**Background**

People who have had a stroke or a nerve injury often can't open or close one hand. They need it moved many times a day, at home or in a clinic, with no therapist holding each finger. We want a pneumatic hand rehabilitation glove for the left hand, with its own pump unit.

**Goals**

- Close the hand from straight and open it again under power, leaving the palm free to hold a ball or a light cup.
- Bend the fingers at least 70, 80 and 40 degrees at knuckle, middle and end joints, and the thumb 20, 40 and 50 degrees from its base outward.
- Carry 0.1 kg on each digit.
- Close an unloaded hand fully in 2 seconds.
- Let any digit be left out of a session; it must then be limp.
- Run 2.5 hours on a charge.

**Constraints**

- Wrist: 60 by 42 mm. Lengths from knuckle to middle joint, end joint and tip: 46, 30 and 25 mm on the middle and ring fingers, 46, 24.5 and 24 mm on the index, 40, 24.5 and 20 mm on the little finger.
- Glove, hose and pump unit together: at most 850 g.
- Pump unit without its hose: at most 190 by 115 by 55 mm.
- If power fails, the hand must be released.
- Charging by USB-C at 5 V. A mirror glove on the healthy hand connects by a 3.5 mm plug with a body of up to 11 mm.
- Indoor use against sweaty skin. Air parts that wear out must be renewable without unpicking seams.
- 20,000 a year, at a middle price: cost matters, but not before comfort and safety.
- We are a maker of rehabilitation aids with machining, sewing, electronics assembly, sheet metal and plastics moulding, and with outside suppliers for castings, rubber, printing, textiles, springs and turned parts.

## Design

**What a finger asks of the air**

The heaviest joint to drive on a finger is the knuckle. With 0.1 kg at the fingertip, 46 + 30 + 25 = 101 mm away, it needs 0.1 × 9.81 × 0.101 = 0.10 N m, plus whatever the stiff hand itself resists. The glove must also pull the finger open, and the palm has to stay free, so everything works from the back of the hand.

A flat bladder along the back would be cheap. It curls a finger under pressure, but under suction it only collapses and pulls very little. A round bellows keeps its section and works both ways, so I choose bellows.

One long bellows per digit, held at its two ends, is the next temptation. It would lift off the finger and give its stroke to whichever joint is loosest. I put one bellows over each joint and anchor the chain to the bones between them. That makes fifteen bellows. The three on a digit share one air chamber, so they move together. The wearer's joints are the only hinges.

The finger inlets stand 26 to 28 mm apart across the hand, which limits the bellows' diameter. The knuckle bellows has crests of 20.5 mm and roots of 12 mm, so its mean area is about 200 mm². At 100 kPa it pushes 20 N; at 60 kPa of suction it pulls 12 N. The chain's axis lies 12 mm above the cloth and 27 mm above the knuckle, which gives 20 × 0.027 = 0.54 N m before the bellows' own spring is taken off. At half range I count on 0.26 N m at the knuckle, 0.29 at the middle joint and 0.30 at the end joint. The thumb gets 0.20 to 0.23 N m. A lower chain would look neater, but the middle bellows has crests of 22.4 mm and already passes only 12 − 11.2 = 0.8 mm over the cloth.

Eighty degrees at the knuckle take at most 27 × 1.40 = 38 mm of stroke. Ten folds close solid at about 20 mm, and a straight finger leaves them roughly 25 mm. I mould them at 31 mm, so that the vented glove rests nearly open. A longer free length would grip better near full curl, but would push a relaxed hand shut.

**Chains that come apart, on cloth that doesn't**

The bellows are TPU of 90 Shore A with a 0.7 mm wall, injection moulded straight. The core has to leave through a root far narrower than the crests, so it is made in leaves that fold inward. All four fingers use the same three bellows, which means 80,000 a year from each of those moulds.

Bonding the bellows to their links would seal well, but a split fold would then scrap the chain. Instead each bellows ends in soft collars stretched 0.6 mm over a barbed spigot. The collar seals on the barb's 12.4 mm crest, and its bead locks in the 11.4 mm groove behind. A worn bellows is peeled off and renewed, and no seam is touched.

Links, inlets and tip plugs are moulded PP. They slide lengthwise through closed eyes in stainless clips, and the collars then hold them there, with a TPU ring as well at each inlet. An open snap holder would be quicker to load, but a bowed bellows could lift the link out of it. Each eye has a flat, so no link can turn and wind up its bellows. The clips are stamped from 1 mm strip: 400,000 a year pay for progressive dies. The end bellows pushes about 24 N on the tip clip's eye. That bends the foot with 24 × 11.5 = 276 N mm, or about 260 MPa across its slot, roughly half the yield of quarter-hard strip. Suction reverses the load on every cycle, so fatigue at the slot still has to be worked out.

A TPU pad lies over each clip's foot, with a key pressed into the slot and stitch holes along both sides. The needle needs the glove open and the chain absent, so clips and pads go on before the palm is closed.

The glove is 1.5 mm fabric-faced neoprene, die-cut and sewn flat. The finger webs and the creases of the middle joints stay bare, because doubled cloth there would resist bending. The cuff opens down one side and closes with a hook-and-loop tab, so that a limp hand can be laid in.

**Choosing digits at the wrist**

Five solenoid valves could select the digits. At 0.9 W each, held on, they would add 4.5 W to the 6 to 7 W that the product draws, and cut 19 Wh of battery from about 3 hours to under 2. The digits are chosen once before a session, so small quarter-turn valves set by hand are enough. They are three-way: a shut valve cuts its digit off from the supply and opens it to the room, so no air drives it.

The valves sit in an ABS manifold, welded ultrasonically to its base. The base is screwed to a PP saddle sewn to the cuff. Four polyurethane tubes of 4 mm bore run to the fingers. The little finger's inlet is the closest, so that end of the gallery steps 7 mm toward the forearm to give its tube room to bend. The thumb and the supply get silicone hoses, with crimped ferrules and sleeves against kinking where they leave the cover. The cover snaps on over the levers, and a webbing tongue pulls it off.

**The box on the table**

I buy a diaphragm pump of 5 L/min that reaches +120 and −60 kPa. Two three-way solenoid valves connect the glove to its outlet or its inlet. A relief valve opens at 105 kPa, below the pump's stall, so a control fault adds only 5% to the force. A vent valve that is open without power releases the hand.

Pump, valves and electronics together draw about 1.8 A. One 2.6 Ah cell would last 1.4 hours; two in parallel last 5.2 / 1.8 = 2.9 hours. Stacked, they would be 37.6 mm high and hit the board, whose underside is 33 mm up, so they lie side by side next to the pump. The pump hangs in a rubber mount with 0.4 mm of clearance to a stop rib at each end: it doesn't touch them as it runs, and a fall can't slide it out of its tubes. The two ABS shells are moulded and close with four screws. Galvanised plates hold down pump, battery and valves.

**Assembly, and the verdicts**

The back of the glove is sewn first, then saddle, clips and pads, then the palm side. Each chain is built from inlet to tip plug. The finger tubes, wrist block and hoses follow, and the cover goes on last. The pump unit is built separately and joined by a bayonet plug.

- Powered closing and opening, palm free: met in layout. On a straight digit about 0.13 to 0.26 N m is left for opening, so a strongly spastic hand may win; the buyer has to say how stiff a hand it must open. To be tested.
- Joint angles: sized for 80, 90 and 50 degrees, and 25, 50 and 60 on the thumb. To be tested on hands.
- 0.1 kg a digit: covered at half range, where the knuckle has 0.26 N m against 0.10. Missed at full curl, where the bellows' spring uses up nearly all the push. The folds must become softer, through a thinner wall or a softer TPU, until every joint still carries 0.1 kg at the angles in the brief. How soft has to be worked out: it may shorten the folds' life, and the stiff spring also keeps the air from forcing a joint past its end, so that has to be checked again.
- Closing in 2 s: missed for the whole hand. A fully curled finger holds about 28 mL and takes some 46 mL of free air to reach pressure. Four fingers need 184 mL, or 2.2 s even at the pump's free flow of 83 mL/s, and the flow falls as pressure rises. One finger alone should manage it; to be timed. For the whole hand, with the thumb counted as a fifth finger, the pump must give way to a stronger one that averages at least 5 × 46 / 2 = 115 mL/s while the pressure rises. It will weigh more, the relief valve must pass its full flow, and if the total draw passes 5.2 / 2.5 = 2.1 A, the battery must grow too.
- Any digit left out and limp: left out, met, but the levers are under the cover, which has to be pulled off first. Limp, missed: at full curl the vented folds still pull the knuckle back with nearly 0.54 N m. The softer folds must cut this, and the buyer has to say how much still counts as limp.
- 2.5 hours: met with the present pump and new cells, 2.9 by calculation; to be worked out again for the stronger one, with room for wear, as 2.5 × 1.8 = 4.5 Ah already takes 87% of the charge.
- Mass: estimated at 670 g, perhaps 10% more, against 850 g. That leaves 850 − 737 = 113 g for what the stronger pump and its battery add. To be weighed.
- Pump unit: met with the present pump, 167 by 98.5 by 48 mm over switch, socket, feet and keys. With the stronger one it may grow to 190 by 115 by 55 mm; whether that is enough has to be checked.
- Release on power failure: met by the vent valve. The power switch is the only stop, and there is no separate emergency button. Whether the wearer can reach it in time is open; if not, a stop button must be added.
- Finger lengths: met for this one hand size, with 46, 30 and 25 mm on the middle finger. Wrist: the cuff is laid out at 68 by 41 mm inside, so the soft cloth has to reshape to 60 by 42 mm as the tab draws it shut; to be tested.
- USB-C and mirror glove: met; the charger takes 5 V, and the jack's recess is 11.5 mm wide for a plug body of 11 mm.
- Sweat: the metal parts on the hand are stainless and the other hard parts are plastic; the cloth is to be tested.
- Renewable air parts: met for bellows and valves, and for tubes and hoses, which pull off their barbs once any ferrule is cut.
- 20,000 a year: met in the choice of processes. Middle price: not costed; that needs a parts and labour sum and the buyer's target.

Three weak spots remain. Against a finger that is held half closed, the longer bellows may bow out by up to 10 mm at full pressure, and further with softer folds, which has to be worked out as they are chosen, then tested. The end bellows has only about 0.2 mm left before it is solid on a straight finger, so a slightly shorter finger would not straighten fully. Its wall must get thinner: 0.1 mm less frees 8 × 0.1 = 0.8 mm. And the folds stretch hard at full pressure, so their life has to be proved on a cycling rig.

I haven't put the stronger pump or the softer folds into the model that follows. Both hold up its release.

design.py (build123d, millimetres) builds the pieces and their assembly, and ends with product, the parts list, where each made piece names the folder of its shop programs. Its other words: bodies: what moves as one, the first standing still; joins: how the copies of a body hold; joints: a tree, each at 0 in the pose drawn; stops: copies that meet at the end of a range; springs: their two ends; cables: drawn only; order: each copy with the way it comes from, and how far; show: about six seconds of the product at work; stands: false if it is held, hung or bolted down; mounted: what a wall, door or bench holds; tube: a soft hose that may be pinched shut; prop: only held or worked on; slings: cloth or cord fast to two bodies; yearly: how many are made in a year; spec: the ratings, loads, sizes and flows of such a product; drives: what moves each axis; tools: tool points with their payload. Part 1 of 3:

FILE: design.py
"""Pneumatic hand rehabilitation glove, left hand, with its pump unit."""
import functools
import math

from build123d import *


# ---------------------------------------------------------------- bellows chains
# A chain's frames have X along the chain, Z away from the skin and Y along the joint's axis.
STAND = 12              # chain's axis over the fabric
NECK = 3                # from a clip's eye to the first fold
FOLD_WALL, ROOT_R = 0.7, 0.3      # TPU of 90 Shore A, and the radius inside each bend
CREST_R = ROOT_R + FOLD_WALL
# Bellows: arcs of the spine as (length, degrees), folds, crest diameter, root diameter.
KNUCKLE_BELLOWS = (((30, 16), (19, 38)), 10, 20.5, 12)
MIDDLE_BELLOWS = (((47, 90),), 7, 22.4, 12)
END_BELLOWS = (((19, 30),), 4, 22, 12)
THUMB_BASE_BELLOWS = (((20.5, 28), (18, -18)), 9, 17, 10.4)
THUMB_KNUCKLE_BELLOWS = (((18.5, -18), (18.5, 52)), 8, 18, 10)
THUMB_END_BELLOWS = (((19.5, 19), (19, 54)), 7, 18.6, 9)
# A bellows is moulded straight, with its folds at this length, so that the vented glove rests nearly open
FREE_LENGTHS = {KNUCKLE_BELLOWS: 31, MIDDLE_BELLOWS: 24, END_BELLOWS: 13, THUMB_BASE_BELLOWS: 29, THUMB_KNUCKLE_BELLOWS: 25, THUMB_END_BELLOWS: 26}

CLIP_T, CLIP_BEND, CLIP_W = 1.0, 1.0, 10
CLIP_EYE, CLIP_HOLE, CLIP_SLOT = 17.2, 13.8, 3.6
EYE_FLAT = 0.55      # at the bottom of each eye and under each link: no link turns and winds up its bellows
LAND_D, LIP, EYE_FACE = CLIP_HOLE - 0.2, 2, CLIP_T / 2 - 0.1      # a link slides through its closed eyes; the soft collars press on their outer faces
# A link ends in a barbed spigot: diameters of groove, barb and tip; from the eye, the barb's square back, the end of its crest, and the tip
SPIGOT_GROOVE, SPIGOT_BARB, SPIGOT_TIP = 11.4, 12.4, 10.6
SPIGOT_BACK, SPIGOT_CREST, SPIGOT_END = 2, 2.4, 3.8
COLLAR_D, COLLAR_GRIP, FLANGE_D = 15.6, 0.6, 15      # a collar is moulded that much under groove and barb
SPAN = {"Long": 27, "Short": 21, "Stub": 12, "Single": 6.5}     # from one bellows to the next
FOOT = {"Single": 9, "Tip": 13}      # of the clips that have one eye
PAD_W, PAD_T, PAD_SKIRT, PAD_GAP, PAD_PLAY = 17, 0.9, 0.45, 1.5, 0.1
PAD_TOE = {"Single": 0, "Tip": 1}      # beyond the foot; the single pad ends before the first crest of the end bellows
PAD_HOLE, PAD_PITCH, PAD_GRIP = 1, 2.4, 0.1      # for the stitches, and the key's grip in the foot, a side
LINK_D, LINK_BORE, LINK_WAIST, TIP_HEAD, TIP_DISH = 10.8, 7.8, 7.4, 12, 7
LINK_NECK, SLEEVE_NECK, NECK_L = 9.8, 12, 1.5      # beside the lips of a short link, and of an inlet
CEMENT_PLAY = 0.2
RING_D, RING_L = 16, 2.2      # the ring that keeps an inlet in its first eye
TUBE_D, TUBE_BORE = 6.5, 4
BARB_D, BARB_SHANK, BARB_BORE, BARB = 4.8, 4.3, 2.4, 7      # for tube of 4 mm bore
INLET_FLANGE = 1.9
FERRULE_L, FERRULE_D, FERRULE_BORE = 6, 6.9, 6.3      # as crimped on the hose

# Fingers: sizes of the first two anchors and of the third, inlet eye, lean toward the thumb, pitch, roll of the base clip,
# roll of the knuckle bellows' plane, twist of the finger out of that plane.
FINGERS = {
    "little": ("Short", "Single", (-47, -27.5, 196), -6, -2, -28, -15, 9),
    "ring": ("Long", "Stub", (-19, -34.5, 200), 0.5, 0, -6, 0, -4),
    "middle": ("Long", "Stub", (7, -34, 202.5), 6.5, -2, 4, 4, -1),
    "index": ("Long", "Single", (34.5, -31, 198.5), 16, 8, 22, 26, -25),
}
THUMB_AT, THUMB_LEAN, THUMB_SPREAD, THUMB_INLET_ROLL = (63.5, 36, 178), 24.5, 10, 50
# Each joint's angle as drawn and full range from the straight digit, and the torque (N m) that it gives both ways at half of that range.
# The torque is net of the bellows' spring and arch. Closing, it is about twice as much on a straight finger, and little at the end of the range.
# Opening, 0.26, 0.24 and 0.21 are left on a straight finger (0.15 at the index's knuckle), and 0.13 to 0.17 on the straight thumb.
FINGER_JOINTS = (("knuckle", 54, 80, 0.26), ("middle joint", 90, 90, 0.29), ("end joint", 30, 50, 0.3))
THUMB_JOINTS = (("base", 25, 25, 0.21), ("knuckle", 34, 50, 0.23), ("end joint", 48, 60, 0.2))
AXIS_DEPTHS = (27, 22, 21)      # of a finger's joints under its chain
THUMB_AXES = ((40, 174, 0.3), (61, 225, 0), (62, 260, 0))      # x, z, and slant toward the palm
PRESSURE_KPA, RELIEF_KPA, STALL_KPA = 100, 105, 120      # working, relief valve, and all that the pump can give
STROKE_SECONDS = 2      # without load

# ---------------------------------------------------------------- textiles
CLOTH = 1.5             # fabric-faced neoprene
CUFF_Z, SEAM_Z, PALM_TOP, SIDE_SEAM_Y = 110, 212, 242, -14
GUSSET_TURN, GUSSET_AT = 45, 45      # the upright plane of the seam round the ball of the thumb
BINDING_H, BINDING_UNDER, BINDING_HEM = 7, 0.5, 4.2      # up the cuff, thickness round its edge and inside, and the line of stitches
FLAP_AT = 15      # square to that plane: the seam down the palm, and the cuff's opening under the tab
CUFF_BACK_Y, CUFF_BACK_R, CUFF_CORNER_R, CUFF_BACK_ANGLE = -23, 80, 20, 15
# Sections of the black body: from the little finger's side over the back to the index side, then round thumb and palm.
CUFF_BACK = [(-35.5, -1), (-33.6, -9.5), (-28.4, -16.3), (-20.7, -20.3), (-12, -22.1), (-3, -22.9), (7, -22.7), (18, -21), (27, -17.4), (33.6, -9.5)]
CUFF_PALM = [(35.5, -1), (35, 4), (33, 9), (30, 13), (26, 16), (21, 18.5), (15, 19.5), (7, 20.5), (-5, 21), (-20.5, 18.5), (-32, 10.5)]
SEAM_BACK = [(-52.5, -4), (-49.5, -12), (-43, -17.1), (-30, -20.6), (-17.7, -22.3), (-5, -22.8), (7, -22.1), (21, -20.8), (34, -17.8), (45.5, -10.5)]
BODY_ROWS = {
    CUFF_Z: CUFF_BACK + CUFF_PALM,
    121: CUFF_BACK + CUFF_PALM,
    134: CUFF_BACK + [(36, -1), (37, 5), (37.5, 11.5), (35.5, 17.5), (30, 20.5), (23, 21), (16, 21), (7, 21), *CUFF_PALM[8:]],
    147: CUFF_BACK + [(37, -1), (39, 7), (42.5, 16), (41.5, 24), (34.5, 28.5), (26, 27.5), (18, 24), (8, 21.5), *CUFF_PALM[8:]],
    163: [(-37.5, -2), (-35.5, -10), (-30, -16.5), (-21.5, -20), (-12, -22.1), (-3, -22.9), (7, -22.7), (18, -21), (28, -17.5), (35.5, -10),
          (39, -1), (41.5, 10), (46.5, 21), (46.5, 31.5), (39, 37.5), (29, 35.5), (21, 28.5), (10, 22), (-5, 20), (-23, 18), (-34, 10)],
    180: [(-43, -3), (-41, -11), (-35, -16.5), (-25, -19.5), (-14.5, -21.8), (-4, -22.7), (6.5, -22.5), (18, -21), (28.5, -18.5), (38, -11),
          (41.5, -1), (43, 12), (49.5, 25), (51.7, 36.5), (45, 45), (33, 43), (25, 31), (14, 21), (-5, 17), (-27, 16.5), (-39, 8.5)],
    196: [(-49, -4), (-47.3, -11.5), (-41.2, -16.7), (-29, -20.2), (-17.7, -22.2), (-5, -22.7), (5.5, -21.8), (18, -21), (29, -19.8), (41.5, -11.5),
          (45.5, -1), (46.5, 14.5), (54.5, 28), (58.4, 39), (52.5, 50), (39, 47.5), (32, 32), (21, 18), (-5, 13), (-32, 13), (-44.5, 6.5)],
    SEAM_Z: SEAM_BACK + [(50.5, 0), (50, 18), (62, 31), (66.5, 42), (61, 54), (47, 52.5), (42, 33), (29, 13), (-5, 10), (-35, 10), (-48, 4)],
}
# Sections of the orange hand below the knuckles, and its palm line.
HAND_PALM = [(44, 9), (29, 12), (-5, 10), (-35, 10), (-48, 4)]
UPPER_PALM = [(50, 9), (29, 11), (-5, 9), (-37, 9), (-55, 3)]
HAND_ROWS = {
    SEAM_Z: SEAM_BACK + [(50.5, 0)] + HAND_PALM,
    225: [(-58, -8), (-53.5, -14.5), (-45, -17.6), (-31, -20.6), (-17.5, -22.3), (-4.5, -22.8), (8.5, -22.5), (24, -20), (37.5, -16), (50, -10), (55, -2)] + UPPER_PALM,
}
KNUCKLE_VALLEY, KNUCKLE_LIFT = 1.0, 0.6
KNUCKLE_PALM = ((-5, 44), (0, 41), (5, 38))     # along the first phalanx, and under its chain
INDEX_GUSSET = (29, -1)     # its edge toward the middle finger, and toward the palm
# Finger sleeves: (along the first phalanx from its first clip, depth of the back under the chain, width, height).
KNUCKLE_ROWS = ((-16, 19, 23, 18), (-8, 13.7, 26, 20.5), (0, 12.1, 28, 21), (5, 12, 28, 21))
LOOP_START, LOOP_W, POCKET_SEAM = 10.5, 9, 6      # before the middle bellows, the loop under the first phalanx; after it, the pocket's seam
WEB_DEPTH = 23.5      # a knuckle sleeve ends at the finger's sides, this far under the chain, and leaves web and palm free
SIDE_SEAM_DEPTH, LONG_SEAM = 26, 0.2      # the seams along a finger, under its chain, and the butt of that along the thumb
PHALANX_1, MIDDLE_JOINT, PHALANX_2, FINGER_TIP = (27.5, 20.4), (25, 19), (23, 19), (20.5, 17)
# Pockets, graded to the fingers: third anchor, and length beyond the tip clip's eye
POCKET_SIZES = {"Finger": ("Stub", 19), "Index": ("Single", 18), "Little": ("Single", 14.5)}
# Thumb: (z and x of its back, lean of the section, width, height).
THUMB_ROWS = ((SEAM_Z, 66.5, 0, 26, 23), (220, 72.5, 0, 27, 24), (228, 75.6, 0, 27, 23), (235, 75.4, 0, 26.5, 22), (243, 74, 0, 26, 21.5))
THUMB_TIP_ROWS = (THUMB_ROWS[-1], (248, 73.2, 4, 25.5, 21.3), (253, 72, 9, 25, 21), (258.5, 70.3, 16, 24.8, 20.5), (263.5, 68, 25, 24.5, 20), (268, 65.3, 34, 24, 19.3),
                  (271.8, 61.8, 43, 23.4, 18.3), (274.8, 56.5, 52, 22, 16.5), (275.6, 51, 60, 18, 12.5), (274.5, 47, 64, 11, 7), (272.3, 45, 65, 2.5, 1.4))
THUMB_SEAM_X = 58.5      # between the back and the palm of the thumb's pocket
FULLNESS = 2.6          # of a sleeve's section; 2 is an ellipse
TAB_Z, TAB_H, TAB_R, TAB_ROOT_ANGLE, TAB_END_ANGLE, TAB_RIM, TAB_BUTT = 133, 23, 5, 55, 18, 3.2, 1.5
TAPE = 1.0              # binding and webbing
STRAP_PLANE = Plane(Pos(42, 15, 180) * Rot(-THUMB_SPREAD, 0, 0) * Rot(0, 0, 22) * Rot(92.6, 0, 0))
STRAP_OUTLINE = [(0, 0), (-0.5, -20), (0, -38), (1, -54), (4.5, -60), (9, -54), (12.5, -40), (15, -22), (18, -1), (24, 16), (30, 27), (35, 42),
                 (35.5, 56), (31.5, 70), (23, 76), (16, 68), (13.5, 48), (10.5, 32), (4, 13)]
HOOK_PATCH = [(1, -15), (10.5, -15), (7.5, -46), (2, -46)]
STITCH_PITCH, THREAD, SEAM_RUN, SEAM_SWING, HEM = 2.4, 0.5, 7.5, 1.8, 1.3      # HEM: from an edge to its line of stitches
SEAM_STITCHES = ((-30.8, -20.4, -9), (-5.3, -22.7, 1), (20.7, -20.7, 8))     # between the base pads: x, y, slant
BASE_SEAMS = {"little": [(-34, 214.5), (-36.5, 228), (-46, 228)], "index": [(25, 215), (29.5, 231), (37.5, 230)]}      # round the outer base pads: x, z
FINGER_SEAM = (-3.5, 10)      # round the pad on a first phalanx: where it crosses, and half its width
FORK_TACKS = {"little": [(-30, 252), (-31, 258.5)], "ring": [(-6.8, 262), (-6, 267)]}      # in the fork on that finger's index side: x, z
WEB_SEAM, SIDE_STITCHES = [(-7, 228), (-6.5, 241), (-4.5, 250), (-3, 259)], [(-8.5, 212.5), (-10.5, 224)]      # up the index's side from the thumb's web, and beside the tape: y, z
HEM_Z = 206      # the body's upper edge is turned in and stitched down
ROOT_SEAM, ROOT_SEAM_GAUGE = [(15.5, 44), (17, 41), (18.3, 37), (18.8, 32)], 2
PATCH_SEAM = [(1.8, -16), (2.6, -45.2), (6.8, -45.2), (9.7, -15.8), (3.5, -15.8)]
SIDE_TAPE, SIDE_TAPE_W = [(-1, 179), (-2, 196), (-2, 212), (-5, 224)], 7      # down the index's side of the hand: y, z

# ---------------------------------------------------------------- wrist cover and manifold
# Their frame has X across the wrist, Y toward the fingers and Z away from the cuff.
WRIST = Plane((-3, CUFF_BACK_Y, 161), x_dir=(1, 0, 0), z_dir=(0, -1, 0)).location
COVER_L, COVER_W, COVER_WAIST, COVER_H, COVER_WALL, COVER_R = 101, 32, 9.4, 20, 1.4, 5
COVER_NOTCH = (-35, -25, 13, 23)
COVER_SLOPE, COVER_CHAMFER, COVER_EDGE, DRAFT = 4, 2.2, 0.8, 1.5
BASE_T, BASE_PLAY, CATCH_W, CATCH, CATCH_H = 1.5, 0.2, 6, 0.7, 2.2
SADDLE_L, SADDLE_W, SADDLE_T, SADDLE_R = 61, 22, 1.2, 74      # sewn to the cuff under the base
SADDLE_HOLE, SADDLE_HEM, SADDLE_PITCH, NEEDLE_ROOM = 1.2, 2, 3, 6      # its stitch holes, and how far they keep from a boss's centre
SADDLE_BOSSES, BOSS_TOP, SADDLE_RIB = ((-22, -6.8), (22, 6.8)), 3.2, 12      # from its middle
BASE_Z, CUP_D, CUP_BORE, CUP_HOLE = SADDLE_T, 7.8, 5.4, 2.4      # the base's cups, which sit on the bosses
AIR_Z, GALLERY_Y, GALLERY_W, GALLERY_WALL = 9, -3.4, 2.6, 1.3
JOG_X, JOG, JOG_R = -28, 7, 5      # the gallery's end steps toward the forearm, so that the little finger's tube has room to bend down to its inlet
DIRECTOR_W, DIRECTOR_H, DIRECTOR_ANGLE = 0.6, 0.4, 60      # the ridge under the gallery's wall that melts in the ultrasonic weld
SUPPLY_X = -42
VALVES = {"little": (-43, 2.5 - JOG), "ring": (-20, 2.5), "middle": (10, 2.5), "index": (36.5, 2.5), "thumb": (39.5, -9.3)}
VALVE_BORE, BARREL_D, BARREL_H, VALVE_PLAY, VALVE_PORT = 7, 9.6, 8.8, 0.25, 2.2
SEAL_D, SEAL_L, WAIST_D, WAIST_FLATS = 7.3, 5.2, 5.4, 4.8      # a valve's rubber sleeve, and the plug's waist of the same length
SEAL_PORT = 2.8      # four, as moulded; the squeezed rubber flows into them
SHOULDER_D, SHOULDER_L, VENT_D, VENT_GROOVE = 6.1, 0.9, 1.2, 1.6      # the sleeve also bulges over the shoulders that locate it
RIM_H = 1.8      # a barrel's rim, in whose notch the lever stops at open and at shut
TOE, TOE_H, PLUG_CORE = 2.95, 1.6, 3.2      # the square corner on a plug's foot, which passes the vent groove at half turn and hooks under the barrel
HOSE_SLEEVE, HOSE_KINK = ((9.8, 10), (8.8, 10)), 14     # two steps of (diameter, length)
COVER_STRAP_X, STRAP_BEND, STRAP_TAIL, STRAP_TONGUE = -24, 1, 19, COVER_W - 2 * COVER_R
KNOB_W, KNOB_H, KNOB_LEVER, KNOB_HEEL, BLADE = 4.2, 3.4, 8.2, 5.4, (2.2, 4.2, 1.8)     # BLADE: the flats on a valve plug that carry its knob
KNOB_UNDER, KNOB_SOCKET = RIM_H + 0.2, BLADE[2] + 0.6      # the lever passes over the rims, and its socket has room for the plug's gate

# ---------------------------------------------------------------- pump unit, all of it
UNIT = Pos(0, 125, 3)
UNIT_L, UNIT_W, UNIT_H, UNIT_R, UNIT_EDGE, WALL, SPLIT = 162, 90, 44, 10, 7, 2.6, 18
TONGUE_T, TONGUE_H, TONGUE_PLAY, RIB = 1.3, 1.5, 0.15, 1.3
CASE_SCREW, BOARD_SCREW = (2.9, 9.5), (2.2, 6.5)
PILOT_DEPTH, SCREW_CLEAR, WELL_D, WELL_TOP, POST_CORE = 9.5, 3.4, 6.2, 32, 2.8
CASE_SCREWS = [(x, y) for x in (-71, 71) for y in (-35, 35)]
FEET = [(x, y) for x in (-58, 58) for y in (-28, 28)]
PUMP_X, PUMP_Y, MOTOR_D, MOTOR_L, PUMP_HEAD, HEAD_L, NOZZLE_PITCH, NOZZLE = -60, 18, 25, 44, 26, 20, 16, 6
MOUNT_X, MOUNT_L, MOUNT_W = -44, 20, 29
PUMP_STOP_Y, PUMP_STOP_TOP, PUMP_PLAY = 22, 16, 0.4      # a rib at each end of the pump catches it in a fall, and stands clear while it runs
BATTERY_AT, BATTERY, BATTERY_PLAY = (-31, -23), (69, 37.6, 19), 0.4      # two 18650 cells side by side in their wrap, and the room at each side
SOLENOID_X, SOLENOID_Y, SOLENOID = 30, (26, 10, -6), (22, 13, 15)
SENSOR_AT, SENSOR = (37, -25), (8, 11, 15)
SENSOR_PORT, SENSOR_BORE, SENSOR_TUBE = 3.1, 1.2, (2.5, 4.5)      # the XGZP6847D's plain port, and bore and diameter of its tube
RAIL_X, RAIL_D, RAIL_BORE, RAIL_END, SOCKET_D, SOCKET_BORE, SOCKET_DEPTH = 60, 8, 5, 31, 12.4, 8, 16
SOCKET_Y, SOCKET_MOUTH, SOCKET_FLANGE = -UNIT_W / 2 - 8.5, 8.7, 15
PLUG_NOSE, PLUG_GRIP, PLUG_SEAL_AT = 14.5, 9, 11
PLUG_SEAL, SEAL_CORD, SEAL_GROOVE = 5.5, 1.5, 1.9      # O-ring 5.5 x 1.5
LUG_D, LUG_AT, LUG_TURN, LUG_PLAY = 2.6, 4.3, 40, 0.25      # the plug's bayonet
JUMPER = 13             # the short tubes
PLATE_T, PLATE_W, PLATE_R, PLATE_HOLE = 1, 8, 2, 3.6
CUSHION_L, CUSHION_T, CUSHION_FITTED = 44, 2, 1.4
# Retaining plates: first screw, second screw, height of the underside.
PLATES = {"Pump plate": ((MOUNT_X, 0), (MOUNT_X, 36), SPLIT + MOUNT_W / 2),
          "Battery plate": ((-70, BATTERY_AT[1]), (8, BATTERY_AT[1]), WALL + BATTERY[2] + CUSHION_FITTED),
          "Solenoid plate": ((SOLENOID_X, -16), (SOLENOID_X, 36), SPLIT + SOLENOID[2] / 2 + CUSHION_FITTED)}
BOARD_X, BOARD_W, BOARD_Z, BOARD_T, BOARD_HOLE = (-25, 77.5), 58, 33, 1.6, 2.7
BOARD_SCREWS = [(-20, -24), (-20, 24), (70, -22), (70, 22), (20, 0)]
KEYS_X, KEYS, KEY_ROUND, KEY_WEB, KEY_PLAY, KEY_PROUD, TACT_H = 45, (38, 36), 13, 2.5, 0.25, 1.2, 5
TACTS = [(KEYS_X, 0)] + [(KEYS_X + x, y) for x in (-11, 11) for y in (-10, 10)]
BUZZER_AT, GRILLE_AT, GRILLE_HOLE, GRILLE_PITCH = (22, -9.8), (18.5, -9.8), 1.8, 3.6
KEYPAD_POSTS = [(KEYS_X + x, y) for x in (-19, 19) for y in (-17, 17)]
DISPLAY_X, DISPLAY, APERTURE, WINDOW, WINDOW_R = -28, (61.5, 39.5, 3.4), (57, 29), (76, 42, 1), 4
USB_Y, JACK_X, JACK_Y, JACK_PEGS, ROCKER_Z = 8, 70.7, -8, (-2.2, 4.8), 28.5
JACK_NOSE, JACK_H, JACK_SLIDE = 8.2, 2.5, 2.6      # the PJ-320D's nose and axis, and how far the board slides to bring the nose into the wall
JACK_HOLE, JACK_RECESS = 8.8, 11.5      # for a 3.5 mm plug with a body of up to 11
# The JST sockets on the board's open underside: x and y of the row of pins, and the turn of the mouth from -Y.
HEADERS = {"pump": (8, 20.8, 0), "valves": (19, 20.8, 0), "switch": (-10, -23.6, 180), "battery": (14, -23.6, 180), "sensor": (48, -23.6, 180), "display": (-17.6, -6, -90)}
PLUG_Z = BOARD_Z - 2.6      # where the leads enter them
ROOF = UNIT_H - WALL
BOTTOM = (Align.CENTER, Align.CENTER, Align.MIN)


# ================================================================ frames
def spine(arcs, run):
    """The frame on a bellows' spine, run mm after its first root."""
    frame = Pos(NECK, 0, 0)
    for length, angle in arcs:
        part = max(0, min(run, length))
        if angle:
            radius = length / math.radians(angle)
            frame = frame * Pos(0, 0, -radius) * Rot(0, angle * part / length, 0) * Pos(0, 0, radius)
        else:
            frame = frame * Pos(part, 0, 0)
        run -= length
    return frame


def across(bellows):
    """From the clip's eye at one end of a bellows to that at the other."""
    return spine(bellows[0], math.inf) * Pos(NECK, 0, 0)


def point(frame, x=0, y=0, z=0):
    return (frame * Pos(x, y, z)).position


def way(frame, x=0, y=0, z=0):
    return point(frame, x, y, z) - frame.position


def pivot(frame, bellows, depth):
    """The joint's axis under a bellows: as deep under the clip before it as under the clip after it."""
    end = across(bellows) * Pos(0, 0, -depth)
    heading = way(end, 1)
    return point(frame, end.position.X - (end.position.Z + depth) * heading.X / heading.Z, 0, -depth), way(frame, 0, 1)


UPRIGHT = Plane((0, 0, 0), x_dir=(0, 0, 1), z_dir=(0, -1, 0)).location


def finger_chain(size, third, eye, lean, pitch, roll, bend_roll, twist):
    """A finger's four anchors as (size, frame), its three bellows as (piece, frame), and its three axes."""
    base = Pos(*eye) * Rot(0, lean, 0) * UPRIGHT * Rot(0, pitch, 0)
    knuckle = base * Pos(SPAN[size], 0, 0) * Rot(bend_roll, 0, 0)
    first = knuckle * across(KNUCKLE_BELLOWS) * Rot(twist, 0, 0)
    middle = first * Pos(SPAN[size], 0, 0)
    second = middle * across(MIDDLE_BELLOWS)
    end = second * Pos(SPAN[third], 0, 0)
    planes = (first * across(KNUCKLE_BELLOWS).inverse(), middle, end)
    return dict(anchors=[(size, base * Rot(roll, 0, 0)), (size, first), (third, second), ("Tip", end * across(END_BELLOWS))],
                bellows=[("Knuckle bellows", knuckle), ("Middle bellows", middle), ("End bellows", end)],
                axes=list(map(pivot, planes, (KNUCKLE_BELLOWS, MIDDLE_BELLOWS, END_BELLOWS), AXIS_DEPTHS)), joints=FINGER_JOINTS, inlet=base)


def on_thumb(x, z):
    """The point of the thumb's plane, which leans away from the palm."""
    return x, THUMB_AT[1] + (z - THUMB_AT[2]) * math.tan(math.radians(THUMB_SPREAD)), z


def thumb_chain():
    first = Pos(*THUMB_AT) * Rot(-THUMB_SPREAD, 0, 0) * Rot(0, THUMB_LEAN, 0) * UPRIGHT * Rot(90, 0, 0)
    base = first * across(THUMB_BASE_BELLOWS).inverse()
    inlet_eye = base * Pos(-SPAN["Short"], 0, 0) * Rot(THUMB_INLET_ROLL, 0, 0)
    knuckle = first * Pos(SPAN["Short"], 0, 0)
    second = knuckle * across(THUMB_KNUCKLE_BELLOWS)
    end = second * Pos(SPAN["Short"], 0, 0)
    return dict(anchors=[("Short", inlet_eye), ("Short", first), ("Short", second), ("Tip", end * across(THUMB_END_BELLOWS))],
                bellows=[("Thumb base bellows", base), ("Thumb knuckle bellows", knuckle), ("Thumb end bellows", end)],
                axes=[(on_thumb(x, z), way(first, y=1) + Vector(slant, 0, 0)) for x, z, slant in THUMB_AXES], joints=THUMB_JOINTS, inlet=inlet_eye)


CHAINS = {**{name: finger_chain(*sizes) for name, sizes in FINGERS.items()}, "thumb": thumb_chain()}


# ================================================================ shared shapes
def turned(profile):
    """A solid of revolution about X from (x, diameter) corners."""
    with BuildPart() as part:
        with BuildSketch():
            Polygon(*[(x, d / 2) for x, d in profile], align=None)
        revolve(axis=Axis.X)
    return part.part


def upright(x, y, profile):
    """A solid of revolution from (z, diameter) corners, closed on its axis."""
    return Pos(x, y, 0) * Rot(0, -90, 0) * turned([(profile[0][0], 0), *profile, (profile[-1][0], 0)])


def barb(x, sign):
    """Corners of a hose barb from its root at x to its tip."""
    return [(x + sign * u, d) for u, d in ((0, BARB_SHANK), (BARB - 3.3, BARB_SHANK), (BARB - 3, BARB_D), (BARB, BARB_SHANK))]


def tube(path):
    with BuildPart() as part:
        with BuildSketch(Plane(path[0] @ 0, z_dir=path[0] % 0)):
            Circle(TUBE_D / 2)
            Circle(TUBE_BORE / 2, mode=Mode.SUBTRACT)
        sweep(path=Wire(path))
    return part.part


def disc(frame, x, d):
    return Face(frame * Pos(x, 0, 0) * Wire.make_circle(d / 2, Plane.YZ))


# ================================================================ chains
def bellows_skin(arcs, folds, crest, root, inset=0.0, past=0.0):
    """The outside of the folds and their two collars or, inset by the wall, the inside. Each bend is revolved on the spine, and straight flanks join them."""
    pitch, end, rise = sum(length for length, _ in arcs) / folds, across((arcs,)), (crest - root) / 2 - CREST_R - ROOT_R
    flank = math.atan2(rise, pitch / 2) + math.asin((CREST_R + ROOT_R) / math.hypot(rise, pitch / 2))

    def bend(d, radius, start=-flank):
        return [(abs(radius) * math.sin(a), d / 2 - inset - radius * (1 - math.cos(a))) for a in (start, (start + flank) / 2, flank)]

    bead, throat = (SPIGOT_GROOVE - COLLAR_GRIP) / 2, (SPIGOT_BARB - COLLAR_GRIP) / 2
    if inset:
        collar = [(EYE_FACE - past, bead + 0.1), (EYE_FACE - 0.2, bead + 0.1), (SPIGOT_BACK, bead), (SPIGOT_BACK, throat - 0.05)]
    else:
        collar = [(EYE_FACE, COLLAR_D / 2), (NECK - ROOT_R - 0.1, COLLAR_D / 2)]
    collar += ended(bend(2 * (throat + FOLD_WALL), -ROOT_R - inset, 0 if inset else -math.radians(85)), NECK)
    bands = [(Pos(), collar), *[(spine(arcs, k * pitch / 2), bend(crest, CREST_R - inset) if k % 2 else bend(root, -ROOT_R - inset)) for k in range(1, 2 * folds)],
             (end, ended(collar, 0, -1))]
    faces, rings = [], []
    for frame, corners in bands:
        with BuildLine() as profile:
            ThreePointArc(*corners[-3:])
            if len(corners) > 3:
                Polyline(*corners[:-2])
        faces += [frame * Face.revolve(edge, 360, Axis.X) for edge in profile.edges()]
        rings += [frame * Pos(x, 0, 0) * Edge.make_circle(r, Plane.YZ) for x, r in (corners[0], corners[-1])]
    mouths = [Face(Wire([rings.pop(k)])) for k in (0, -2)]
    return Solid(Shell([*mouths, *faces, *map(Face.make_surface_from_curves, rings[::2], rings[1::2])]))


def bellows(sizes):
    """Each collar is stretched over a spigot: it seals on the barb's crest, and its bead locks behind the barb. A worn bellows is peeled off and renewed."""
    skin, room = bellows_skin(*sizes), bellows_skin(*sizes, FOLD_WALL, 1)
    with BuildPart() as part:
        add(skin)
        add(room, mode=Mode.SUBTRACT)
    return part.part


def make_knuckle_bellows():
    return bellows(KNUCKLE_BELLOWS)


def make_middle_bellows():
    return bellows(MIDDLE_BELLOWS)


def make_end_bellows():
    return bellows(END_BELLOWS)


def make_thumb_base_bellows():
    return bellows(THUMB_BASE_BELLOWS)


def make_thumb_knuckle_bellows():
    return bellows(THUMB_KNUCKLE_BELLOWS)


def make_thumb_end_bellows():
    return bellows(THUMB_END_BELLOWS)


def pad_ends(size):
    """Where a pad begins and ends along its clip's foot."""
    return PAD_GAP, FOOT[size] + PAD_TOE[size] if size in FOOT else SPAN[size] - PAD_GAP


def clip_slot(size):
    """The middle of the opening in a clip's foot, and the distance between the centres of its ends."""
    start, end = CLIP_T / 2 + CLIP_BEND + 2, FOOT[size] - 1.9 if size in FOOT else SPAN[size] - CLIP_T / 2 - CLIP_BEND - 2
    return (start + end) / 2, round(end - start - CLIP_SLOT, 1)


def slot_plan(size, play=0.0):
    middle, run = clip_slot(size)
    with BuildSketch() as plan:
        with Locations((middle, 0)):
            SlotCenterToCenter(run, CLIP_SLOT - 2 * play) if run else Circle(CLIP_SLOT / 2 - play)
    return plan.sketch


def clip_eye():
    """A leg above its bend, across and up: it widens into a closed eye."""
    half, outer, low = CLIP_W / 2, CLIP_EYE / 2, CLIP_T + CLIP_BEND
    tangent = math.atan2(half, STAND - low) + math.acos(outer / math.hypot(half, STAND - low))
    y, z = outer * math.sin(tangent), STAND - outer * math.cos(tangent)
    with BuildSketch() as leg:
        Polygon((-half, low), (half, low), (y, z), (-y, z), align=None)
        with Locations((0, STAND)):
            Circle(outer)
            Circle(CLIP_HOLE / 2, mode=Mode.SUBTRACT)
        with Locations((0, STAND - CLIP_HOLE / 2)):
            Rectangle(CLIP_W, 2 * EYE_FLAT)
    return leg.sketch


def clip(size):
    """A U of quarter-hard stainless strip with an eye in each leg, or an L with one."""
    half, low, eye, slot = CLIP_T / 2, CLIP_T + CLIP_BEND, clip_eye(), slot_plan(size)
    legs = [(0, 1)] if size in FOOT else [(0, 1), (SPAN[size], -1)]
    reach = FOOT[size] if size in FOOT else SPAN[size] / 2
    with BuildPart() as part:
        for x, sign in legs:
            with BuildSketch(Plane((x, 0, 0), x_dir=(sign, 0, 0), z_dir=(0, -sign, 0))) as side:
                Polygon((-half, 0), (reach, 0), (reach, CLIP_T), (half, CLIP_T), (half, low + 1), (-half, low + 1), align=None)
                for corner, radius in (((half, CLIP_T), CLIP_BEND), ((-half, 0), low)):
                    fillet(side.vertices().sort_by_distance(corner)[0], radius)
            extrude(amount=CLIP_W / 2, both=True)
            extrude(Plane.YZ.offset(x) * eye, half, both=True)
        extrude(slot, CLIP_T, mode=Mode.SUBTRACT)
        if size in FOOT:
            fillet(part.edges().filter_by(Axis.Z).group_by(Axis.X)[-1], CLIP_T)
    return part.part


def make_long_clip():
    return clip("Long")


def make_short_clip():
    return clip("Short")


def make_stub_clip():
    return clip("Stub")


def make_single_clip():
    return clip("Single")


def make_tip_clip():
    return clip("Tip")


def pad(size):
    """A soft saddle over a clip's foot, with a key pressed into the foot's opening and a row of stitch holes in each skirt."""
    (start, end), key = pad_ends(size), slot_plan(size, -PAD_GRIP)
    with BuildPart() as part:
        with BuildSketch(Plane.XY.offset(-PAD_SKIRT)):
            with Locations(((start + end) / 2, 0)):
                RectangleRounded(end - start, PAD_W, 1)
        extrude(amount=PAD_SKIRT + CLIP_T + PAD_T)
        fillet(part.edges().group_by(Axis.Z)[-1], 0.5)
        with Locations(((start + end) / 2, 0, -PAD_SKIRT)):
            Box(end, CLIP_W + 2 * PAD_PLAY, PAD_SKIRT + CLIP_T, align=BOTTOM, mode=Mode.SUBTRACT)
            with GridLocations(PAD_PITCH, (PAD_W + CLIP_W) / 2, int((end - start) / PAD_PITCH), 2):
                Hole(PAD_HOLE / 2)
        extrude(Pos(0, 0, CLIP_T) * key, PAD_PLAY - CLIP_T)
    return part.part


def make_long_pad():
    return pad("Long")


def make_short_pad():
    return pad("Short")


def make_stub_pad():
    return pad("Stub")


def make_single_pad():
    return pad("Single")


def make_tip_pad():
    return pad("Tip")


def ended(corners, eye, sign=1):
    """Corners given from a clip's eye toward the bellows, for an eye at that x and a bellows on that side."""
    return [(eye + sign * x, d) for x, d in corners]


SPIGOT_NOSE = [(SPIGOT_BACK, SPIGOT_BARB), (SPIGOT_CREST, SPIGOT_BARB), (SPIGOT_END, SPIGOT_TIP), (SPIGOT_END, LINK_BORE)]
SPIGOT = [(EYE_FACE - 0.2, LAND_D), (EYE_FACE, LAND_D - 0.4), (EYE_FACE, SPIGOT_GROOVE), (SPIGOT_BACK, SPIGOT_GROOVE), *SPIGOT_NOSE]
LINK_END = [(-LIP, LAND_D - 0.6), (-LIP + 0.3, LAND_D), *SPIGOT]
FLANGE = [(-LIP + 0.3, FLANGE_D), (-CLIP_T / 2 - 0.05, FLANGE_D), (-CLIP_T / 2, LAND_D)]      # behind an eye, where no collar bears


def flatted(profile):
    body = turned(profile)
    with BuildPart() as part:
        add(body)
        split(bisect_by=Plane.XY.offset(EYE_FLAT - LAND_D / 2), keep=Keep.TOP)
    return part.part


def link(span, neck=None):
    """A stiff tube between two bellows: a land and a spigot at each end, the bore drafted from both."""
    lip = -LIP - 0.2
    end = [*([(lip - NECK_L - 0.1, LINK_D), (lip - NECK_L, neck), (lip, neck)] if neck else [(lip, LINK_D)]), *LINK_END]
    return flatted([*ended(end, 0, -1)[::-1], *ended(end, span), (span / 2, LINK_WAIST)])


def make_long_link():
    return link(SPAN["Long"])


def make_short_link():
    return link(SPAN["Short"], LINK_NECK)


def make_stub_link():
    return link(SPAN["Stub"])


def make_single_link():
    """For a short middle phalanx: a flange behind the one eye, and a tube that carries the end bellows past the clip's foot."""
    span = SPAN["Single"]
    return flatted([*ended(FLANGE + SPIGOT, 0, -1)[::-1], (LIP, LINK_D), *ended([(-LIP - 0.2, LINK_D), *LINK_END], span), (span / 2, LINK_WAIST)])


INLET_BORE = [(1.4, LINK_WAIST - 0.2), (0, BARB_BORE), (-INLET_FLANGE - BARB, BARB_BORE)]


def inlet(span):
    """The base sleeve, with the hose's barb at one end and the first bellows' spigot at the other. It slides into its clip from the wrist's side."""
    ring, lip = EYE_FACE + RING_L, span - LIP - 0.1
    seat = [(EYE_FACE - 0.2, LAND_D), (EYE_FACE, LAND_D - 0.4), (EYE_FACE, SLEEVE_NECK), (ring, SLEEVE_NECK), (ring + 0.05, LAND_D - 0.6)]
    sleeve = [(ring + 3.2, LAND_D - 0.6), (ring + 3.4, LAND_D), (lip - NECK_L - 0.3, LAND_D), (lip - NECK_L, SLEEVE_NECK), (lip, SLEEVE_NECK)]
    return flatted([*barb(-INLET_FLANGE, -1)[::-1], *FLANGE, *seat, *sleeve, *ended(LINK_END, span), *INLET_BORE])


def make_long_inlet():
    return inlet(SPAN["Long"])


def make_short_inlet():
    return inlet(SPAN["Short"])


def make_inlet_ring():
    bore = SLEEVE_NECK - COLLAR_GRIP / 2
    return turned([(0, RING_D), (RING_L - 0.3, RING_D), (RING_L, RING_D - 0.6), (RING_L, bore), (0.5, bore), (0, bore + 1)])


TIP_PLUG_DISH = [(-LIP - 1.8, TIP_DISH), (-LIP - 0.8, TIP_DISH - 1), (-LIP - 0.8, 0)]
TIP_PLUG_FLOOR = [(-1, LINK_WAIST), (-1, 0)]


def make_tip_plug():
    return flatted([*TIP_PLUG_DISH[::-1], (-LIP - 1.7, TIP_HEAD - 2), (-LIP - 1, TIP_HEAD), (-LIP - 0.1, TIP_HEAD), (-LIP, FLANGE_D - 0.6), *FLANGE, *SPIGOT, *TIP_PLUG_FLOOR])


def make_hose_ferrule():
    return turned([(0, FERRULE_D), (FERRULE_L, FERRULE_D), (FERRULE_L, FERRULE_BORE), (0, FERRULE_BORE)])


# ================================================================ textiles
def last(rows, inset=0.0):
    """A smooth solid through closed rows of points, inset from them along the surface's normal."""
    count = len(rows[0])
    steps = [sum((row[(j + 1) % count] - row[j]).length for row in rows) for j in range(count)]
    knots = [sum(steps[:j]) / sum(steps) for j in range(count + 1)]
    grid = []
    for i, row in enumerate(rows):
        before, after = rows[max(i - 1, 0)], rows[min(i + 1, len(rows) - 1)]
        square = sum(((row[j - 1] - row[0]).cross(row[j] - row[0]) for j in range(count)), Vector()).normalized()
        moved = []
        for j, p in enumerate(row):
            round_about = (row[(j + 1) % count] - p).normalized() + (p - row[j - 1]).normalized()
            out = round_about.cross(after[j] - before[j]).normalized()
            if i in (0, len(rows) - 1):
                flat = (out - square * out.dot(square)).normalized()
                out = flat / max(flat.dot(out), 0.7)
            moved.append(p - out * inset)
        grid.append(moved)
    for _ in range(2 * (len(rows) > 2)):      # close rows on a fair curve through the given ones
        ends = [[a * 2 - b for a, b in zip(grid[0], grid[1])], *grid, [a * 2 - b for a, b in zip(grid[-1], grid[-2])]]
        between = [[(b + c) * (9 / 16) - (a + d) / 16 for a, b, c, d in zip(*ends[i:i + 4])] for i in range(len(grid) - 1)]
        grid = [row for pair in zip(grid, between) for row in pair] + grid[-1:]
    rings = [Edge.make_spline(row, periodic=True, parameters=knots) for row in grid]
    return Solid(Shell([Face(Wire([rings[0]])), *map(Face.make_surface_from_curves, rings, rings[1:]), Face(Wire([rings[-1]]))]))


def level_rows(table):
    return [[Vector(x, y, z) for x, y in row] for z, row in table.items()]


@functools.cache
def body_last(inset):
    return last(level_rows(BODY_ROWS), inset)


def section_point(angle, depth, width, height, inset=0.0):
    """On a sleeve's section, in (y, z) under the chain; angle 90 is the back of the finger."""
    c, s = round(math.cos(math.radians(angle)), 9), round(math.sin(math.radians(angle)), 9)
    reach = (abs(c) ** FULLNESS + abs(s) ** FULLNESS) ** (-1 / FULLNESS)
    return (width / 2 - inset) * reach * c, -depth - height / 2 + (height / 2 - inset) * reach * s


def section(frame, depth, width, height, inset):
    ring = [point(frame, 0, *section_point(a, depth, width, height, inset)) for a in range(-90, 270, 30)]
    return Face(Wire([Edge.make_spline(ring, periodic=True, parameters=list(range(len(ring) + 1)))]))


@functools.cache
def hand_last(inset):
    """The orange hand: from the seam over the four knuckles, where it lies on the finger sleeves."""
    frames = [CHAINS[name]["anchors"][1][1] for name in FINGERS]
    rows = level_rows(HAND_ROWS)
    for k, (x, *sizes) in enumerate(KNUCKLE_ROWS[:3]):
        def on(frame, angle):
            return point(frame, x, *section_point(angle, *sizes, -CLOTH - KNUCKLE_LIFT * (frame in frames[1:3])))
        row = [on(frames[0], 0), on(frames[0], 45), on(frames[0], 90)]
        for a, b in zip(frames, frames[1:]):
            row += [(on(a, 90) + on(b, 90)) / 2 - way(b, z=KNUCKLE_VALLEY), on(b, 90)]
        row += [on(frames[-1], 135), on(frames[-1], 180)]
        along, depth = KNUCKLE_PALM[k]
        corners = [point(frame, (x + 2 * along) / 3, side * (sizes[1] / 2 - 1), 3 - depth) for frame, side in ((frames[-1], -1), (frames[0], 1))]
        under = [(point(a, along, 0, -depth) + point(b, along, 0, -depth)) / 2 for a, b in zip(frames, frames[1:])]
        rows.append(row + [corners[0], *under[::-1], corners[1]])
    end = Plane(frames[2] * Pos(24, 0, 0) * Plane.YZ.location)
    rows.append([p - end.z_dir * (p - end.origin).dot(end.z_dir) for p in rows[-1]])
    return last(rows, inset)


GUSSET_PLANE = Plane(Rot(0, 0, GUSSET_TURN) * Pos(GUSSET_AT, 0, 0) * Plane.YZ.location)
FLAP_PLANE = Plane(Rot(0, 0, GUSSET_TURN + 90) * Pos(FLAP_AT, 0, 0) * Plane.YZ.location)
SIDE_SEAM = Plane.XZ.offset(-SIDE_SEAM_Y)


def panel(shape, *cuts, outside=0.0, inside=CLOTH):
    """Cloth on a last, trimmed by (plane, side to keep)."""
    outer, inner = shape(outside), shape(inside)
    with BuildPart() as part:
        add(outer)
        add(inner, mode=Mode.SUBTRACT)
        for plane, keep in cuts:
            split(bisect_by=plane, keep=keep)
    return part.part


def make_glove_body():
    return panel(body_last, (GUSSET_PLANE, Keep.BOTTOM), (FLAP_PLANE, Keep.BOTTOM))


def make_cuff_flap():
    """Sewn to the body down the palm; its other edge is open from the cuff up to the little finger's pad, and the tab draws it shut."""
    return panel(body_last, (FLAP_PLANE, Keep.TOP))


def make_thumb_gusset():
    return panel(body_last, (GUSSET_PLANE, Keep.TOP))


def make_back_panel():
    return panel(hand_last, (SIDE_SEAM, Keep.TOP))


def make_palm_panel():
    return panel(hand_last, (SIDE_SEAM, Keep.BOTTOM), (Plane.XY.offset(PALM_TOP), Keep.BOTTOM))


def make_index_gusset():
    return panel(hand_last, (SIDE_SEAM, Keep.BOTTOM), (Plane.XY.offset(PALM_TOP), Keep.TOP), (Plane.YZ.offset(INDEX_GUSSET[0]), Keep.TOP), (Plane.XZ.offset(-INDEX_GUSSET[1]), Keep.TOP))


def level(p):
    return p, Vector(0, 0, 1)


def onto(plane, *lasts):
    """For a point of the plane: the point and the normal of the cloth behind it."""
    def lay(p):
        start = plane.from_local_coords(p)
        return min((hit for shape in lasts for hit in shape.find_intersection_points(Axis(start, -plane.z_dir))), key=lambda hit: (hit[0] - start).length)
    return lay


def laid(path, lay, pitch, sizes):
    """A thread or tape that follows a flat path on the cloth. Its sections, as (shift to the side, width, height), repeat along it."""
    count, rings = round(path.length / pitch) * len(sizes), []
    for k in range(count + 1):
        (shift, width, height), side = sizes[k % len(sizes)], (path % (k / count)).cross(Vector(0, 0, 1))
        (a, up), (b, out) = (lay(path @ (k / count) + side * (shift + s * width / 2)) for s in (-1, 1))
        rise = (up + out).normalized() * height
        rings.append(Face(Wire.make_polygon([a - rise / 5, b - rise / 5, b + (a - b) / 5 + rise, a + (b - a) / 5 + rise])))
    with BuildPart() as part:
        loft(rings, ruled=True, clean=False)
    return part.part


def lockstitch(path, lay=level):
    return laid(path, lay, STITCH_PITCH, [(0, 0.6 * THREAD, 0.3 * THREAD), (0, 1.4 * THREAD, THREAD)])


def zigzag(path, lay=level):
    return laid(path, lay, STITCH_PITCH, [(side * SEAM_SWING / 2, 3 * THREAD, THREAD) for side in (-1, 1)])


def seam_path(corners, radius):
    with BuildLine() as path:
        FilletPolyline(*corners, radius=radius)
    return path.wire()


def make_seam_stitching():
    return zigzag(Edge.make_line((-SEAM_RUN / 2, 0), (SEAM_RUN / 2, 0)))


def make_little_stitching():
    return zigzag(seam_path(BASE_SEAMS["little"], 3), onto(Plane.XZ.offset(CUFF_BACK_R), hand_last(0.0)))


def make_index_stitching():
    return zigzag(seam_path(BASE_SEAMS["index"], 3), onto(Plane.XZ.offset(CUFF_BACK_R), hand_last(0.0)))


def finger_stitching(span):
    (start, half), end = FINGER_SEAM, span - HEM
    return zigzag(seam_path([(end, -half), (start, -half), (start, half), (end, half)], 3), onto(Plane.XY, knuckle_last(span, 0.0)))


def make_long_finger_stitching():
    return finger_stitching(SPAN["Long"])


def make_short_finger_stitching():
    return finger_stitching(SPAN["Short"])


def fork_stitching(finger):
    return zigzag(Edge.make_line(*FORK_TACKS[finger]), onto(Plane.XZ.offset(CUFF_BACK_R), hand_last(0.0)))


def make_little_fork_stitching():
    return fork_stitching("little")


def make_ring_fork_stitching():
    return fork_stitching("ring")


def make_web_stitching():
    return zigzag(Edge.make_spline([Vector(*p) for p in WEB_SEAM]), onto(Plane.YZ.offset(CUFF_BACK_R), hand_last(0.0)))


def make_side_stitching():
    return lockstitch(Edge.make_line(*SIDE_STITCHES), onto(Plane.YZ.offset(CUFF_BACK_R), hand_last(0.0)))

def make_hem_stitching():
    return lockstitch(Edge.make_line((-SEAM_RUN / 2, 0), (SEAM_RUN / 2, 0)))


def make_strap_stitching():
    return lockstitch(Edge.make_line((0, HEM - COVER_W / 2), (0, COVER_WAIST - HEM)))


def make_root_stitching():
    return lockstitch(Edge.make_spline([Vector(*p) for p in ROOT_SEAM]))


def make_patch_stitching():
    return lockstitch(seam_path(PATCH_SEAM, 1))


def make_edge_stitching():
    """Up one edge of the thumb strap and down the other."""
    edge = Edge.make_spline([Vector(*p) for p in STRAP_OUTLINE], periodic=True)
    return lockstitch(Edge.make_spline([edge @ (k / 60) - (edge % (k / 60)).cross(Vector(0, 0, HEM)) for k in range(20, 61)]))


def make_side_tape():
    return laid(Edge.make_spline([Vector(*p) for p in SIDE_TAPE]), onto(Plane.YZ.offset(CUFF_BACK_R), body_last(0.0), hand_last(0.0)), STITCH_PITCH, [(0, SIDE_TAPE_W, TAPE)])


def binding(keep):
    """Tape folded round the cuff's edge; one line of stitches draws it in."""
    edge, turn, inside = body_last(0.0).faces().sort_by(Axis.Z)[0].outer_wire(), -BINDING_UNDER, -CLOTH - BINDING_UNDER
    run = Wire(split(edge.edge(), FLAP_PLANE, keep).edges())
    out = (run % 0).cross(Vector(0, 0, 1))
    out *= math.copysign(1, out.dot(run @ 0))
    with BuildPart() as part:
        with BuildSketch(Plane(run @ 0, x_dir=out, z_dir=out.cross(Vector(0, 0, 1)))) as fold:
            Polygon((inside, turn), (TAPE, turn), (TAPE, BINDING_H), (inside, BINDING_H), align=None)
            fillet(fold.vertices().group_by(Axis.Y)[0], TAPE + BINDING_UNDER / 2)
            fillet(fold.vertices().sort_by_distance((TAPE, BINDING_H))[0], TAPE - BINDING_UNDER / 2)
            Rectangle(CLOTH, BINDING_H, align=(Align.MAX, Align.MIN), mode=Mode.SUBTRACT)
            with Locations((TAPE, BINDING_HEM)):
                Circle(THREAD, mode=Mode.SUBTRACT)
        sweep(path=run)
    return part.part


def make_cuff_binding():
    return binding(Keep.BOTTOM)


def make_flap_binding():
    return binding(Keep.TOP)


def knuckle_last(span, inset):
    rows, joint = [*KNUCKLE_ROWS, (span - LOOP_START, STAND, *PHALANX_1)], Pos(span, 0, 0) * middle_last(inset)
    with BuildPart() as part:
        loft([section(Pos(x, 0, 0), *sizes, inset) for x, *sizes in rows])
        add(joint)
    return part.part


WEB_PLANE = Plane.XY.offset(-WEB_DEPTH)
JOINT_SEAM = Plane.YZ.offset(across(MIDDLE_BELLOWS).position.X - SIDE_SEAM_DEPTH)


def knuckle_sleeve(span):
    """The back and sides of the first phalanx, from the knuckle to the middle joint."""
    return panel(functools.partial(knuckle_last, span), (WEB_PLANE, Keep.TOP), (JOINT_SEAM.offset(span), Keep.BOTTOM))


def make_long_knuckle_sleeve():
    return knuckle_sleeve(SPAN["Long"])


def make_short_knuckle_sleeve():
    return knuckle_sleeve(SPAN["Short"])


def middle_last(inset):
    end = across(MIDDLE_BELLOWS)
    with BuildPart() as part:
        loft([section(Pos(-LOOP_START, 0, 0), STAND, *PHALANX_1, inset), section(Pos(), STAND, *MIDDLE_JOINT, inset)])
        revolve(section(Pos(), STAND, *MIDDLE_JOINT, inset), Axis((0, 0, end.position.Z), (0, 1, 0)), 90)
        loft([section(end, STAND, *MIDDLE_JOINT, inset), section(end * Pos(POCKET_SEAM, 0, 0), STAND, *PHALANX_2, inset)])
    return part.part


def make_middle_finger_sleeve():
    """The back and sides of the middle joint. Its crease stays bare."""
    return panel(middle_last, (JOINT_SEAM, Keep.TOP))


def make_finger_loop():
    return panel(middle_last, (WEB_PLANE, Keep.BOTTOM), (Plane.YZ.offset(LOOP_W - LOOP_START), Keep.BOTTOM))


def tip_sections(frame, length, width, height, inset):
    """The round end of a pocket, whose back stays level under the tip clip."""
    rings = []
    for along, size in ((0.45, 1), (0.72, 0.85), (0.9, 0.58), (0.98, 0.3), (1, 0.1)):
        high, wide = (height - 2 * inset) * size, (width - 2 * inset) * size
        middle = STAND + height / 2 - 3 * (1 - size)
        rings.append(section(frame * Pos((length - inset) * along, 0, 0), middle - high / 2, wide, high, 0))
    return rings


def pocket_frames(kind):
    """At the start, the middle and the end of the end bellows."""
    start, arcs = Pos(SPAN[POCKET_SIZES[kind][0]], 0, 0), END_BELLOWS[0]
    return start, start * spine(arcs, arcs[0][0] / 2), start * across(END_BELLOWS)


def pocket_last(kind, inset):
    start, middle, tip = pocket_frames(kind)
    between = [(a + b) / 2 for a, b in zip(PHALANX_2, FINGER_TIP)]
    with BuildPart() as part:
        loft([*[section(Pos(x, 0, 0), STAND, *PHALANX_2, inset) for x in (POCKET_SEAM, start.position.X) if x >= POCKET_SEAM],
              section(middle, STAND, *between, inset), section(tip, STAND, *FINGER_TIP, inset), *tip_sections(tip, POCKET_SIZES[kind][1], *FINGER_TIP, inset)])
    return part.part


def pocket(kind, keep):
    """The back or the palm panel; one seam joins them along both sides and round the tip."""
    return panel(functools.partial(pocket_last, kind), (Plane.XY.offset(-SIDE_SEAM_DEPTH), keep))


def make_finger_pocket():
    return pocket("Finger", Keep.TOP)


def make_finger_pocket_palm():
    return pocket("Finger", Keep.BOTTOM)


def make_index_pocket():
    return pocket("Index", Keep.TOP)


def make_index_pocket_palm():
    return pocket("Index", Keep.BOTTOM)


def make_little_pocket():
    return pocket("Little", Keep.TOP)


def make_little_pocket_palm():
    return pocket("Little", Keep.BOTTOM)


def thumb_last(rows, inset):
    """Sections that stand on the thumb's back line; those of the round tip also draw back by the inset."""
    rings = []
    for z, back, lean, width, height in rows:
        side = min(1.0, height / 12)
        frame = Pos(on_thumb(back, z)) * Rot(0, -lean, 0) * UPRIGHT * Rot(90, 0, 0) * Pos(-inset * math.sqrt(1 - side ** 2), 0, 0)
        rings.append(section(frame, 0, width, height, inset * side))
    with BuildPart() as part:
        loft(rings)
    return part.part


def make_thumb_sleeve():
    """One panel, closed by a seam along the thumb's inner side."""
    cloth, (z, back, _, _, height) = panel(functools.partial(thumb_last, THUMB_ROWS)), THUMB_ROWS[2]
    with BuildPart() as part:
        add(cloth)
        with Locations(Pos(on_thumb(back - height, z)) * Rot(-THUMB_SPREAD, 0, 0)):
            Box(height, LONG_SEAM, 2 * height, mode=Mode.SUBTRACT)
    return part.part


def thumb_pocket(keep):
    """The back, or the palm panel that rolls over the tip."""
    return panel(functools.partial(thumb_last, THUMB_TIP_ROWS), (Plane.YZ.offset(THUMB_SEAM_X), keep))


def make_thumb_pocket():
    return thumb_pocket(Keep.TOP)


def make_thumb_pocket_palm():
    return thumb_pocket(Keep.BOTTOM)


def make_thumb_strap():
    with BuildPart() as part:
        with BuildSketch():
            with BuildLine():
                Spline(*STRAP_OUTLINE, periodic=True)
            make_face()
        extrude(amount=CLOTH, dir=(0, 0, 1))
    return part.part


def make_hook_patch():
    with BuildPart() as part:
        with BuildSketch() as patch:
            Polygon(*HOOK_PATCH, align=None)
            fillet(patch.vertices(), 1)
        extrude(amount=TAPE, dir=(0, 0, -1))
    return part.part


def tab_bends(lift):
    """The cuff's curve under the tab, from its sewn root to its free end, as (inside radius, degrees)."""
    return [(CUFF_CORNER_R + lift, TAB_ROOT_ANGLE), (CUFF_BACK_R + lift, CUFF_BACK_ANGLE + TAB_END_ANGLE)]


def tab_frame(lift, run):
    """On that curve, run mm from the root: X along it, Z outward."""
    frame = Pos(0, 0, -CUFF_BACK_R) * Rot(0, -CUFF_BACK_ANGLE, 0) * Pos(0, 0, CUFF_BACK_R - CUFF_CORNER_R) * Rot(0, -TAB_ROOT_ANGLE, 0) * Pos(-NECK, 0, CUFF_CORNER_R + lift)
    return frame * spine([(r * math.radians(a), a) for r, a in tab_bends(lift)], run)


def tab_layer(lift, thickness, margin=0.0):
    """A round-cornered patch that follows the cuff, margin inside the tab's outline."""
    lengths = [r * math.radians(a) for r, a in tab_bends(lift)]
    stops = [margin, lengths[0], sum(lengths) - margin]
    half, corner = TAB_H / 2 - margin, TAB_R - margin
    with BuildPart() as part:
        with BuildSketch(Plane.XZ):
            with BuildLine():
                def at(run, z):
                    p = point(tab_frame(lift, run), z=z)
                    return p.X, p.Z
                for z in (0, thickness):
                    for a, b in zip(stops, stops[1:]):
                        ThreePointArc(at(a, z), at((a + b) / 2, z), at(b, z))
                for run in (stops[0], stops[-1]):
                    Line(at(run, 0), at(run, thickness))
            make_face()
        extrude(amount=half, both=True)
        ends = part.edges().filter_by(lambda e: abs(e.length - thickness) < 1e-3).sort_by(Axis.X)
        fillet(ends[:2] + ends[-2:], corner)
    return part.part


def make_cuff_tab():
    return tab_layer(0, CLOTH)


def make_tab_binding():
    outer, window = tab_layer(CLOTH, TAPE), tab_layer(CLOTH - 0.2, TAPE + 0.4, TAB_RIM)
    with BuildPart() as part:
        add(outer)
        add(window, mode=Mode.SUBTRACT)
        with Locations(tab_frame(CLOTH, 0)):
            Box(3 * TAB_RIM, TAB_BUTT, 2 * TAB_RIM, mode=Mode.SUBTRACT)      # where the tape's ends meet
    return part.part


def make_tab_stitching():
    margin, run = TAB_RIM + THREAD, sum(r * math.radians(a) for r, a in tab_bends(CLOTH))
    half = TAB_H / 2 - margin
    return lockstitch(seam_path([(TAB_R, -half), (run - margin, -half), (run - margin, half), (TAB_R, half)], TAB_R - margin),
                      lambda p: (point(tab_frame(CLOTH, p.X), y=p.Y), way(tab_frame(CLOTH, p.X), z=1)))


FOREARM_ROWS = ((0, -6, 80, 62), (35, -5, 76, 54), (65, -4, 71, 47), (90, -1.3, 63.5, 42), (110, -0.3, 60, 40), (135, 0, 62, 39))   # z, x, width, depth


def make_hand_form():
    heel, palm = body_last(CLOTH), hand_last(CLOTH + 0.4)
    with BuildPart() as part:
        add([heel, Pos(0, 0, -0.3) * palm])
        split(bisect_by=Plane.XY.offset(CUFF_Z + 8), keep=Keep.TOP)
        split(bisect_by=Plane.XY.offset(PALM_TOP - 16), keep=Keep.BOTTOM)
        for z, x, width, depth in FOREARM_ROWS:
            with BuildSketch(Plane.XY.offset(z)):
                with Locations((x, -1)):
                    Ellipse(width / 2, depth / 2)
        loft()
    return part.part


# ================================================================ wrist cover and manifold
def cover_plan(inset=0.0):
    x, y, (a, b, c, d) = COVER_L / 2, COVER_W / 2, COVER_NOTCH
    with BuildSketch() as plan:
        Polygon((-x, -y), (x, -y), (x, y), (d, y), (c, COVER_WAIST), (b, COVER_WAIST), (a, y), (-x, y), align=None)
        fillet([v for v in plan.vertices() if abs(v.X) < x - 1], 2 * COVER_R)
        fillet([v for v in plan.vertices() if abs(v.X) > x - 1], COVER_R)
        if inset:
            offset(amount=-inset)
    return plan.sketch


def cover_block(inset):
    plan = cover_plan(inset)
    with BuildPart() as part:
        extrude(plan, COVER_H - inset, taper=DRAFT)
        for frame in (Pos(COVER_NOTCH[3] + 1, 0, COVER_H) * Rot(0, COVER_SLOPE, 0), Pos(0, -COVER_W / 2 + COVER_CHAMFER + 0.5, COVER_H) * Rot(55, 0, 0)):
            split(bisect_by=Plane(frame).offset(-inset), keep=Keep.BOTTOM)
    return part.part
